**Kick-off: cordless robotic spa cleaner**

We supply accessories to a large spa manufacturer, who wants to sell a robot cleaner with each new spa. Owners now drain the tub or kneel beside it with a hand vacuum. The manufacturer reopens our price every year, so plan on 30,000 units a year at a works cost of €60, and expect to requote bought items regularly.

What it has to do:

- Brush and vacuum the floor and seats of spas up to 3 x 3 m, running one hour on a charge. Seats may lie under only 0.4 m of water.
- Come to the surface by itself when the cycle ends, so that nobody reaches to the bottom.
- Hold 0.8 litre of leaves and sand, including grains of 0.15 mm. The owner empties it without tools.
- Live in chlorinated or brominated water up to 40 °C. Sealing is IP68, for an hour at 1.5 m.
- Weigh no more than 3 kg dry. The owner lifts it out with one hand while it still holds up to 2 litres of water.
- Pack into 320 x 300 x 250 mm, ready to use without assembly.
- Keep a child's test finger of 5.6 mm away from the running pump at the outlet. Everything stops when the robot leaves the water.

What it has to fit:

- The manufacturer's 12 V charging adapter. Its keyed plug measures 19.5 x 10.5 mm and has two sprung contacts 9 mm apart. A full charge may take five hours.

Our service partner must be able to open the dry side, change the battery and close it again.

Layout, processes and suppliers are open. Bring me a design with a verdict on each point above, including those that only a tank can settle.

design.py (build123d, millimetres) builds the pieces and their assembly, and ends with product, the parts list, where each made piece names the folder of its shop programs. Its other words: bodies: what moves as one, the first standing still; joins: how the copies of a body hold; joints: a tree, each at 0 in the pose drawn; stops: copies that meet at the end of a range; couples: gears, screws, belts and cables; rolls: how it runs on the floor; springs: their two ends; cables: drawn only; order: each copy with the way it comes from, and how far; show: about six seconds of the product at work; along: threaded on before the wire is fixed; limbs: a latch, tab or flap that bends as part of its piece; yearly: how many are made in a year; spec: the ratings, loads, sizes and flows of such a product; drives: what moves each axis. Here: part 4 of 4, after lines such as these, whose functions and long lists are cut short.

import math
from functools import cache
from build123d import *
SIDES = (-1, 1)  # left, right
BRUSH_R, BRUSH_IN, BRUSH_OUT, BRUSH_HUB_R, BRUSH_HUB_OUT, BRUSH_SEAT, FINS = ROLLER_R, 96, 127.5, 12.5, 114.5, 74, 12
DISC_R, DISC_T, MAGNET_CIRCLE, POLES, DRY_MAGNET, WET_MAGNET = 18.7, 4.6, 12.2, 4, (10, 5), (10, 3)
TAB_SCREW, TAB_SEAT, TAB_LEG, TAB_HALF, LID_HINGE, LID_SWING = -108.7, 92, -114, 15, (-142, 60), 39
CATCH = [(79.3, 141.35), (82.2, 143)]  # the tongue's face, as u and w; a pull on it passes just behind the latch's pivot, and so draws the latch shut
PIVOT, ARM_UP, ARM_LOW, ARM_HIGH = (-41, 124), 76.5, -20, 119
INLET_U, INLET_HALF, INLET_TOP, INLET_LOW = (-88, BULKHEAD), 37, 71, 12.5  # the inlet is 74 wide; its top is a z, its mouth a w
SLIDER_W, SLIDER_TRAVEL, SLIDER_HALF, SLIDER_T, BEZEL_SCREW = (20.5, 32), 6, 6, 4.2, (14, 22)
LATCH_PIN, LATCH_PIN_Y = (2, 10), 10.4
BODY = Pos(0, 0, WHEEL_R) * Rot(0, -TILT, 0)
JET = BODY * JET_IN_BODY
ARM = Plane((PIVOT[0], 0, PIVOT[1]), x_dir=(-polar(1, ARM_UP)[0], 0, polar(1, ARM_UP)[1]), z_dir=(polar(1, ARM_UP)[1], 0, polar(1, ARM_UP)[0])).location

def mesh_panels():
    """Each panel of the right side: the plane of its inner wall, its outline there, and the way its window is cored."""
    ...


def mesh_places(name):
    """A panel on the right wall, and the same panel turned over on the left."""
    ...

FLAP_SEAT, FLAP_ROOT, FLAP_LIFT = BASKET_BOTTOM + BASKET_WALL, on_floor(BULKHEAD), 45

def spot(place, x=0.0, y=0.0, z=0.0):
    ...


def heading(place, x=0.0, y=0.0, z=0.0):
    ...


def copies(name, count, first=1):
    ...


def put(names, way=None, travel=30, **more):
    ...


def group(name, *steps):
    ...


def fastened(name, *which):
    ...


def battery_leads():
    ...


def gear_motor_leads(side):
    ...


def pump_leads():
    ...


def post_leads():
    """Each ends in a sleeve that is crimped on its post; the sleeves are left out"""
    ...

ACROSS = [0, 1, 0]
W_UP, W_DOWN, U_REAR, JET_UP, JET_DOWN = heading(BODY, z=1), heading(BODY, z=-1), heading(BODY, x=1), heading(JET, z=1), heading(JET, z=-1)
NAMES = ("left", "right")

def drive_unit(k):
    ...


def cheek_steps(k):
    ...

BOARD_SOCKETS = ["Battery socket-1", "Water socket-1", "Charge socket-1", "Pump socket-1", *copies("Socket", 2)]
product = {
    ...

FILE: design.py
    # Rail VBAT: 6.4 V from the pack, through its protection circuit and an 8 A time-lag fuse on the board; 3.8 A in use, 6.5 A at most. Rail 3V3: a linear regulator, 20 mA.
    # Wheel motors: one half each of a DRV8833, limited to 1 A, by the leads to "left motor" and "right motor".
    # Pump: 3 A through a low-side MOSFET and a shunt, by the leads to "pump"; the controller switches it off after 2 s above 4 A.
    # Inputs of the controller: the two water posts ("water"), the pack's thermistor ("battery"), the reed switch behind the slider and a tilt sensor, both on the board.
    # Charge: a 12 V adapter on the two rear posts ("charge") feeds an LT3652 through a diode: 1.5 A up to 7.2 V, only from 0 to 40 C. A bleeder keeps the wet posts dead.
    # The controller stops all three motors when the slider is pushed again, or the robot leaves the water.
    "cables": [*battery_leads(), *gear_motor_leads(-1), *gear_motor_leads(1), *pump_leads(), *post_leads()],
    "order": [
        group("pump rotor", put("Pump rotor-1"), put(copies("Rotor magnet", POLES), JET_UP, 15)),
        group("pump", put("Pump mount-1"), put(["Pump motor-1", "Pump motor shaft-1"], JET_DOWN), put(copies("Pump screw", 2), JET_UP, 15), put("@pump rotor", JET_UP)),
        *drive_unit(0), *drive_unit(1),
        group("board", put("Main board-1"), put(BOARD_SOCKETS, W_UP, 15)),
        group("deck", put("Deck-1"), put("Motor tower-1", W_UP, 50), put("@pump", JET_DOWN, 100), fastened("Mount screw"), put("Gap pad-1", in_place="poured"),
              put("@left drive", W_DOWN, 50), put("@right drive", W_DOWN, 50), fastened("Bracket screw"), put("@board", W_DOWN), fastened("Board screw")),
        group("slider", put("Slider-1"), put("Slider magnet-1", heading(BODY, x=-1), 10)),
        put("Hull-1"), put(copies("Contact post", 2), W_DOWN), put(copies("Contact post", 2, 3), U_REAR), put(copies("Light pipe", 2), U_REAR), put("Wall washer-1", ACROSS, 10), put("Wall washer-2", [0, -1, 0], 10),
        put("@slider", U_REAR), put("Slider spring-1", U_REAR), put("Switch bezel-1", U_REAR), fastened("Bezel screw"),
        put("Battery-1", W_UP, 70), put(copies("Battery pad", 2), W_UP, 40), put("Gasket-1", W_UP, 10), put("@deck", W_UP, 70), fastened("Flange screw"), put(copies("Trim weight", 2), W_UP),
        group("wet ring", put("Propeller ring-1"), put(copies("Ring magnet", POLES), JET_DOWN, 15), put("Ring cap-1", JET_DOWN, 10), put("Propeller-1", JET_UP, 15)),
        put("Propeller pin-1", JET_UP), put("Thrust washer-1", JET_UP), put("@wet ring", JET_UP, 60), put("Chassis-1", W_UP, 110), fastened("Chassis screw"), put("Thrust tube-1", JET_UP, 80), fastened("Tube screw"),
        *[group(f"{side} roller half", put(f"Roller core-{k + 1}"), put(f"Roller brush-{k + 1}", [0, SIDES[k], 0], 80)) for k, side in enumerate(NAMES)],
        group("roller", put("Roller support-1"), put("Roller float-1", ACROSS, 100), put("@left roller half", [0, -1, 0], 60), put("@right roller half", ACROSS, 60)),
        put("Floor strip-1", W_DOWN, 15), put("Left cheek case-1", [0, -1, 0]), put("Right cheek case-1", ACROSS), put("@roller", [-1, 0, -0.5], 70),
        *cheek_steps(0), *cheek_steps(1),
        group("float", put("Float arm-1"), put("Float cover-1", heading(ARM, z=1))),

        group("filter", put("Canister-1"), *[put(copy, heading(place, z=-side), 5) for name in mesh_panels() for copy, place, side in zip(copies(name, 2), mesh_places(name), SIDES)],
              put("Rim seal-1", W_UP), put("Inlet flap-1", W_UP), put("Inlet chute-1", W_UP, 60), fastened("Chute screw")),
        group("lid", put("Lid-1"), put("Window-1", W_DOWN, 60), put("Badge-1", W_UP), put("Lid tab-1", W_DOWN), fastened("Tab screw"), put("Lid handle-1", W_UP, 60), fastened("Hoop screw"),
              put("@float", heading(BODY * Rot(0, 3, 0), x=-1), 170), put("Pivot cap-1", [0, -1, 0], 40), put("Pivot cap-2", ACROSS, 40), put("@filter", W_DOWN, 100)),
        put("@lid", heading(BODY * Rot(0, 60, 0), z=1), 120, turn={"at": [LID_HINGE[0], 0, LID_HINGE[1]], "axis": [0, -1, 0], "angle": LID_SWING - 0.5}),
        group("handle", put("Rear handle-1"), put("Latch spring-1", W_UP), put("Latch-1", W_UP),
              *[put(f"Latch pin-{k + 1}", path=[[0, side * (LATCH_PIN[1] + 1), 0], heading(BODY, x=-40)]) for k, side in enumerate(SIDES)]),
        put("@handle", path=[heading(BODY, CATCH[1][0] - CATCH[0][0], 0, CATCH[1][1] - CATCH[0][1]), heading(BODY, x=50)]), fastened("Handle screw"),
    ],
    "show": [{"move": {"slider": SLIDER_TRAVEL}, "seconds": 0.4}, {"move": {"slider": 0}, "seconds": 0.3}, {"light": True, "seconds": 0.2}, {"move": {"flap": FLAP_LIFT}, "seconds": 0.2},
             {"move": {"roll": 200, "propeller": 3600, "float arm": ARM_HIGH - ARM_UP}, "seconds": 2.2, "steady": True},
             {"move": {"roll": 0, "propeller": 7200, "float arm": ARM_LOW - ARM_UP}, "seconds": 2.2, "steady": True},
             {"move": {"float arm": 0, "flap": 0}, "seconds": 0.8}],
    # It weighs 2.46 kg and displaces 2.52 litres, so it comes up with 0.6 N to spare when the pump stops. The jet, 1.3 litres a second, presses it down with 1.5 N and pushes it
    # forward with 0.9 N; 150 Pa of suction on the 84 cm2 between roller and floor strip press it down with 1.2 N more. So tyres and roller carry 2.1 N, and it backs at a friction of 0.43.
    "spec": {"grams": 2500, "size": [None, 2 * BRUSH_OUT, None], "volts": 6.4, "watts": 25, "ip": 68, "run_hours": 1,
             "flows": [{"of": "water", "in": spot(BODY, sum(INLET_U) / 2, 0, INLET_LOW + 8), "out": spot(JET, 10, 0, -4), "open": {"flap": FLAP_LIFT}}]},
}
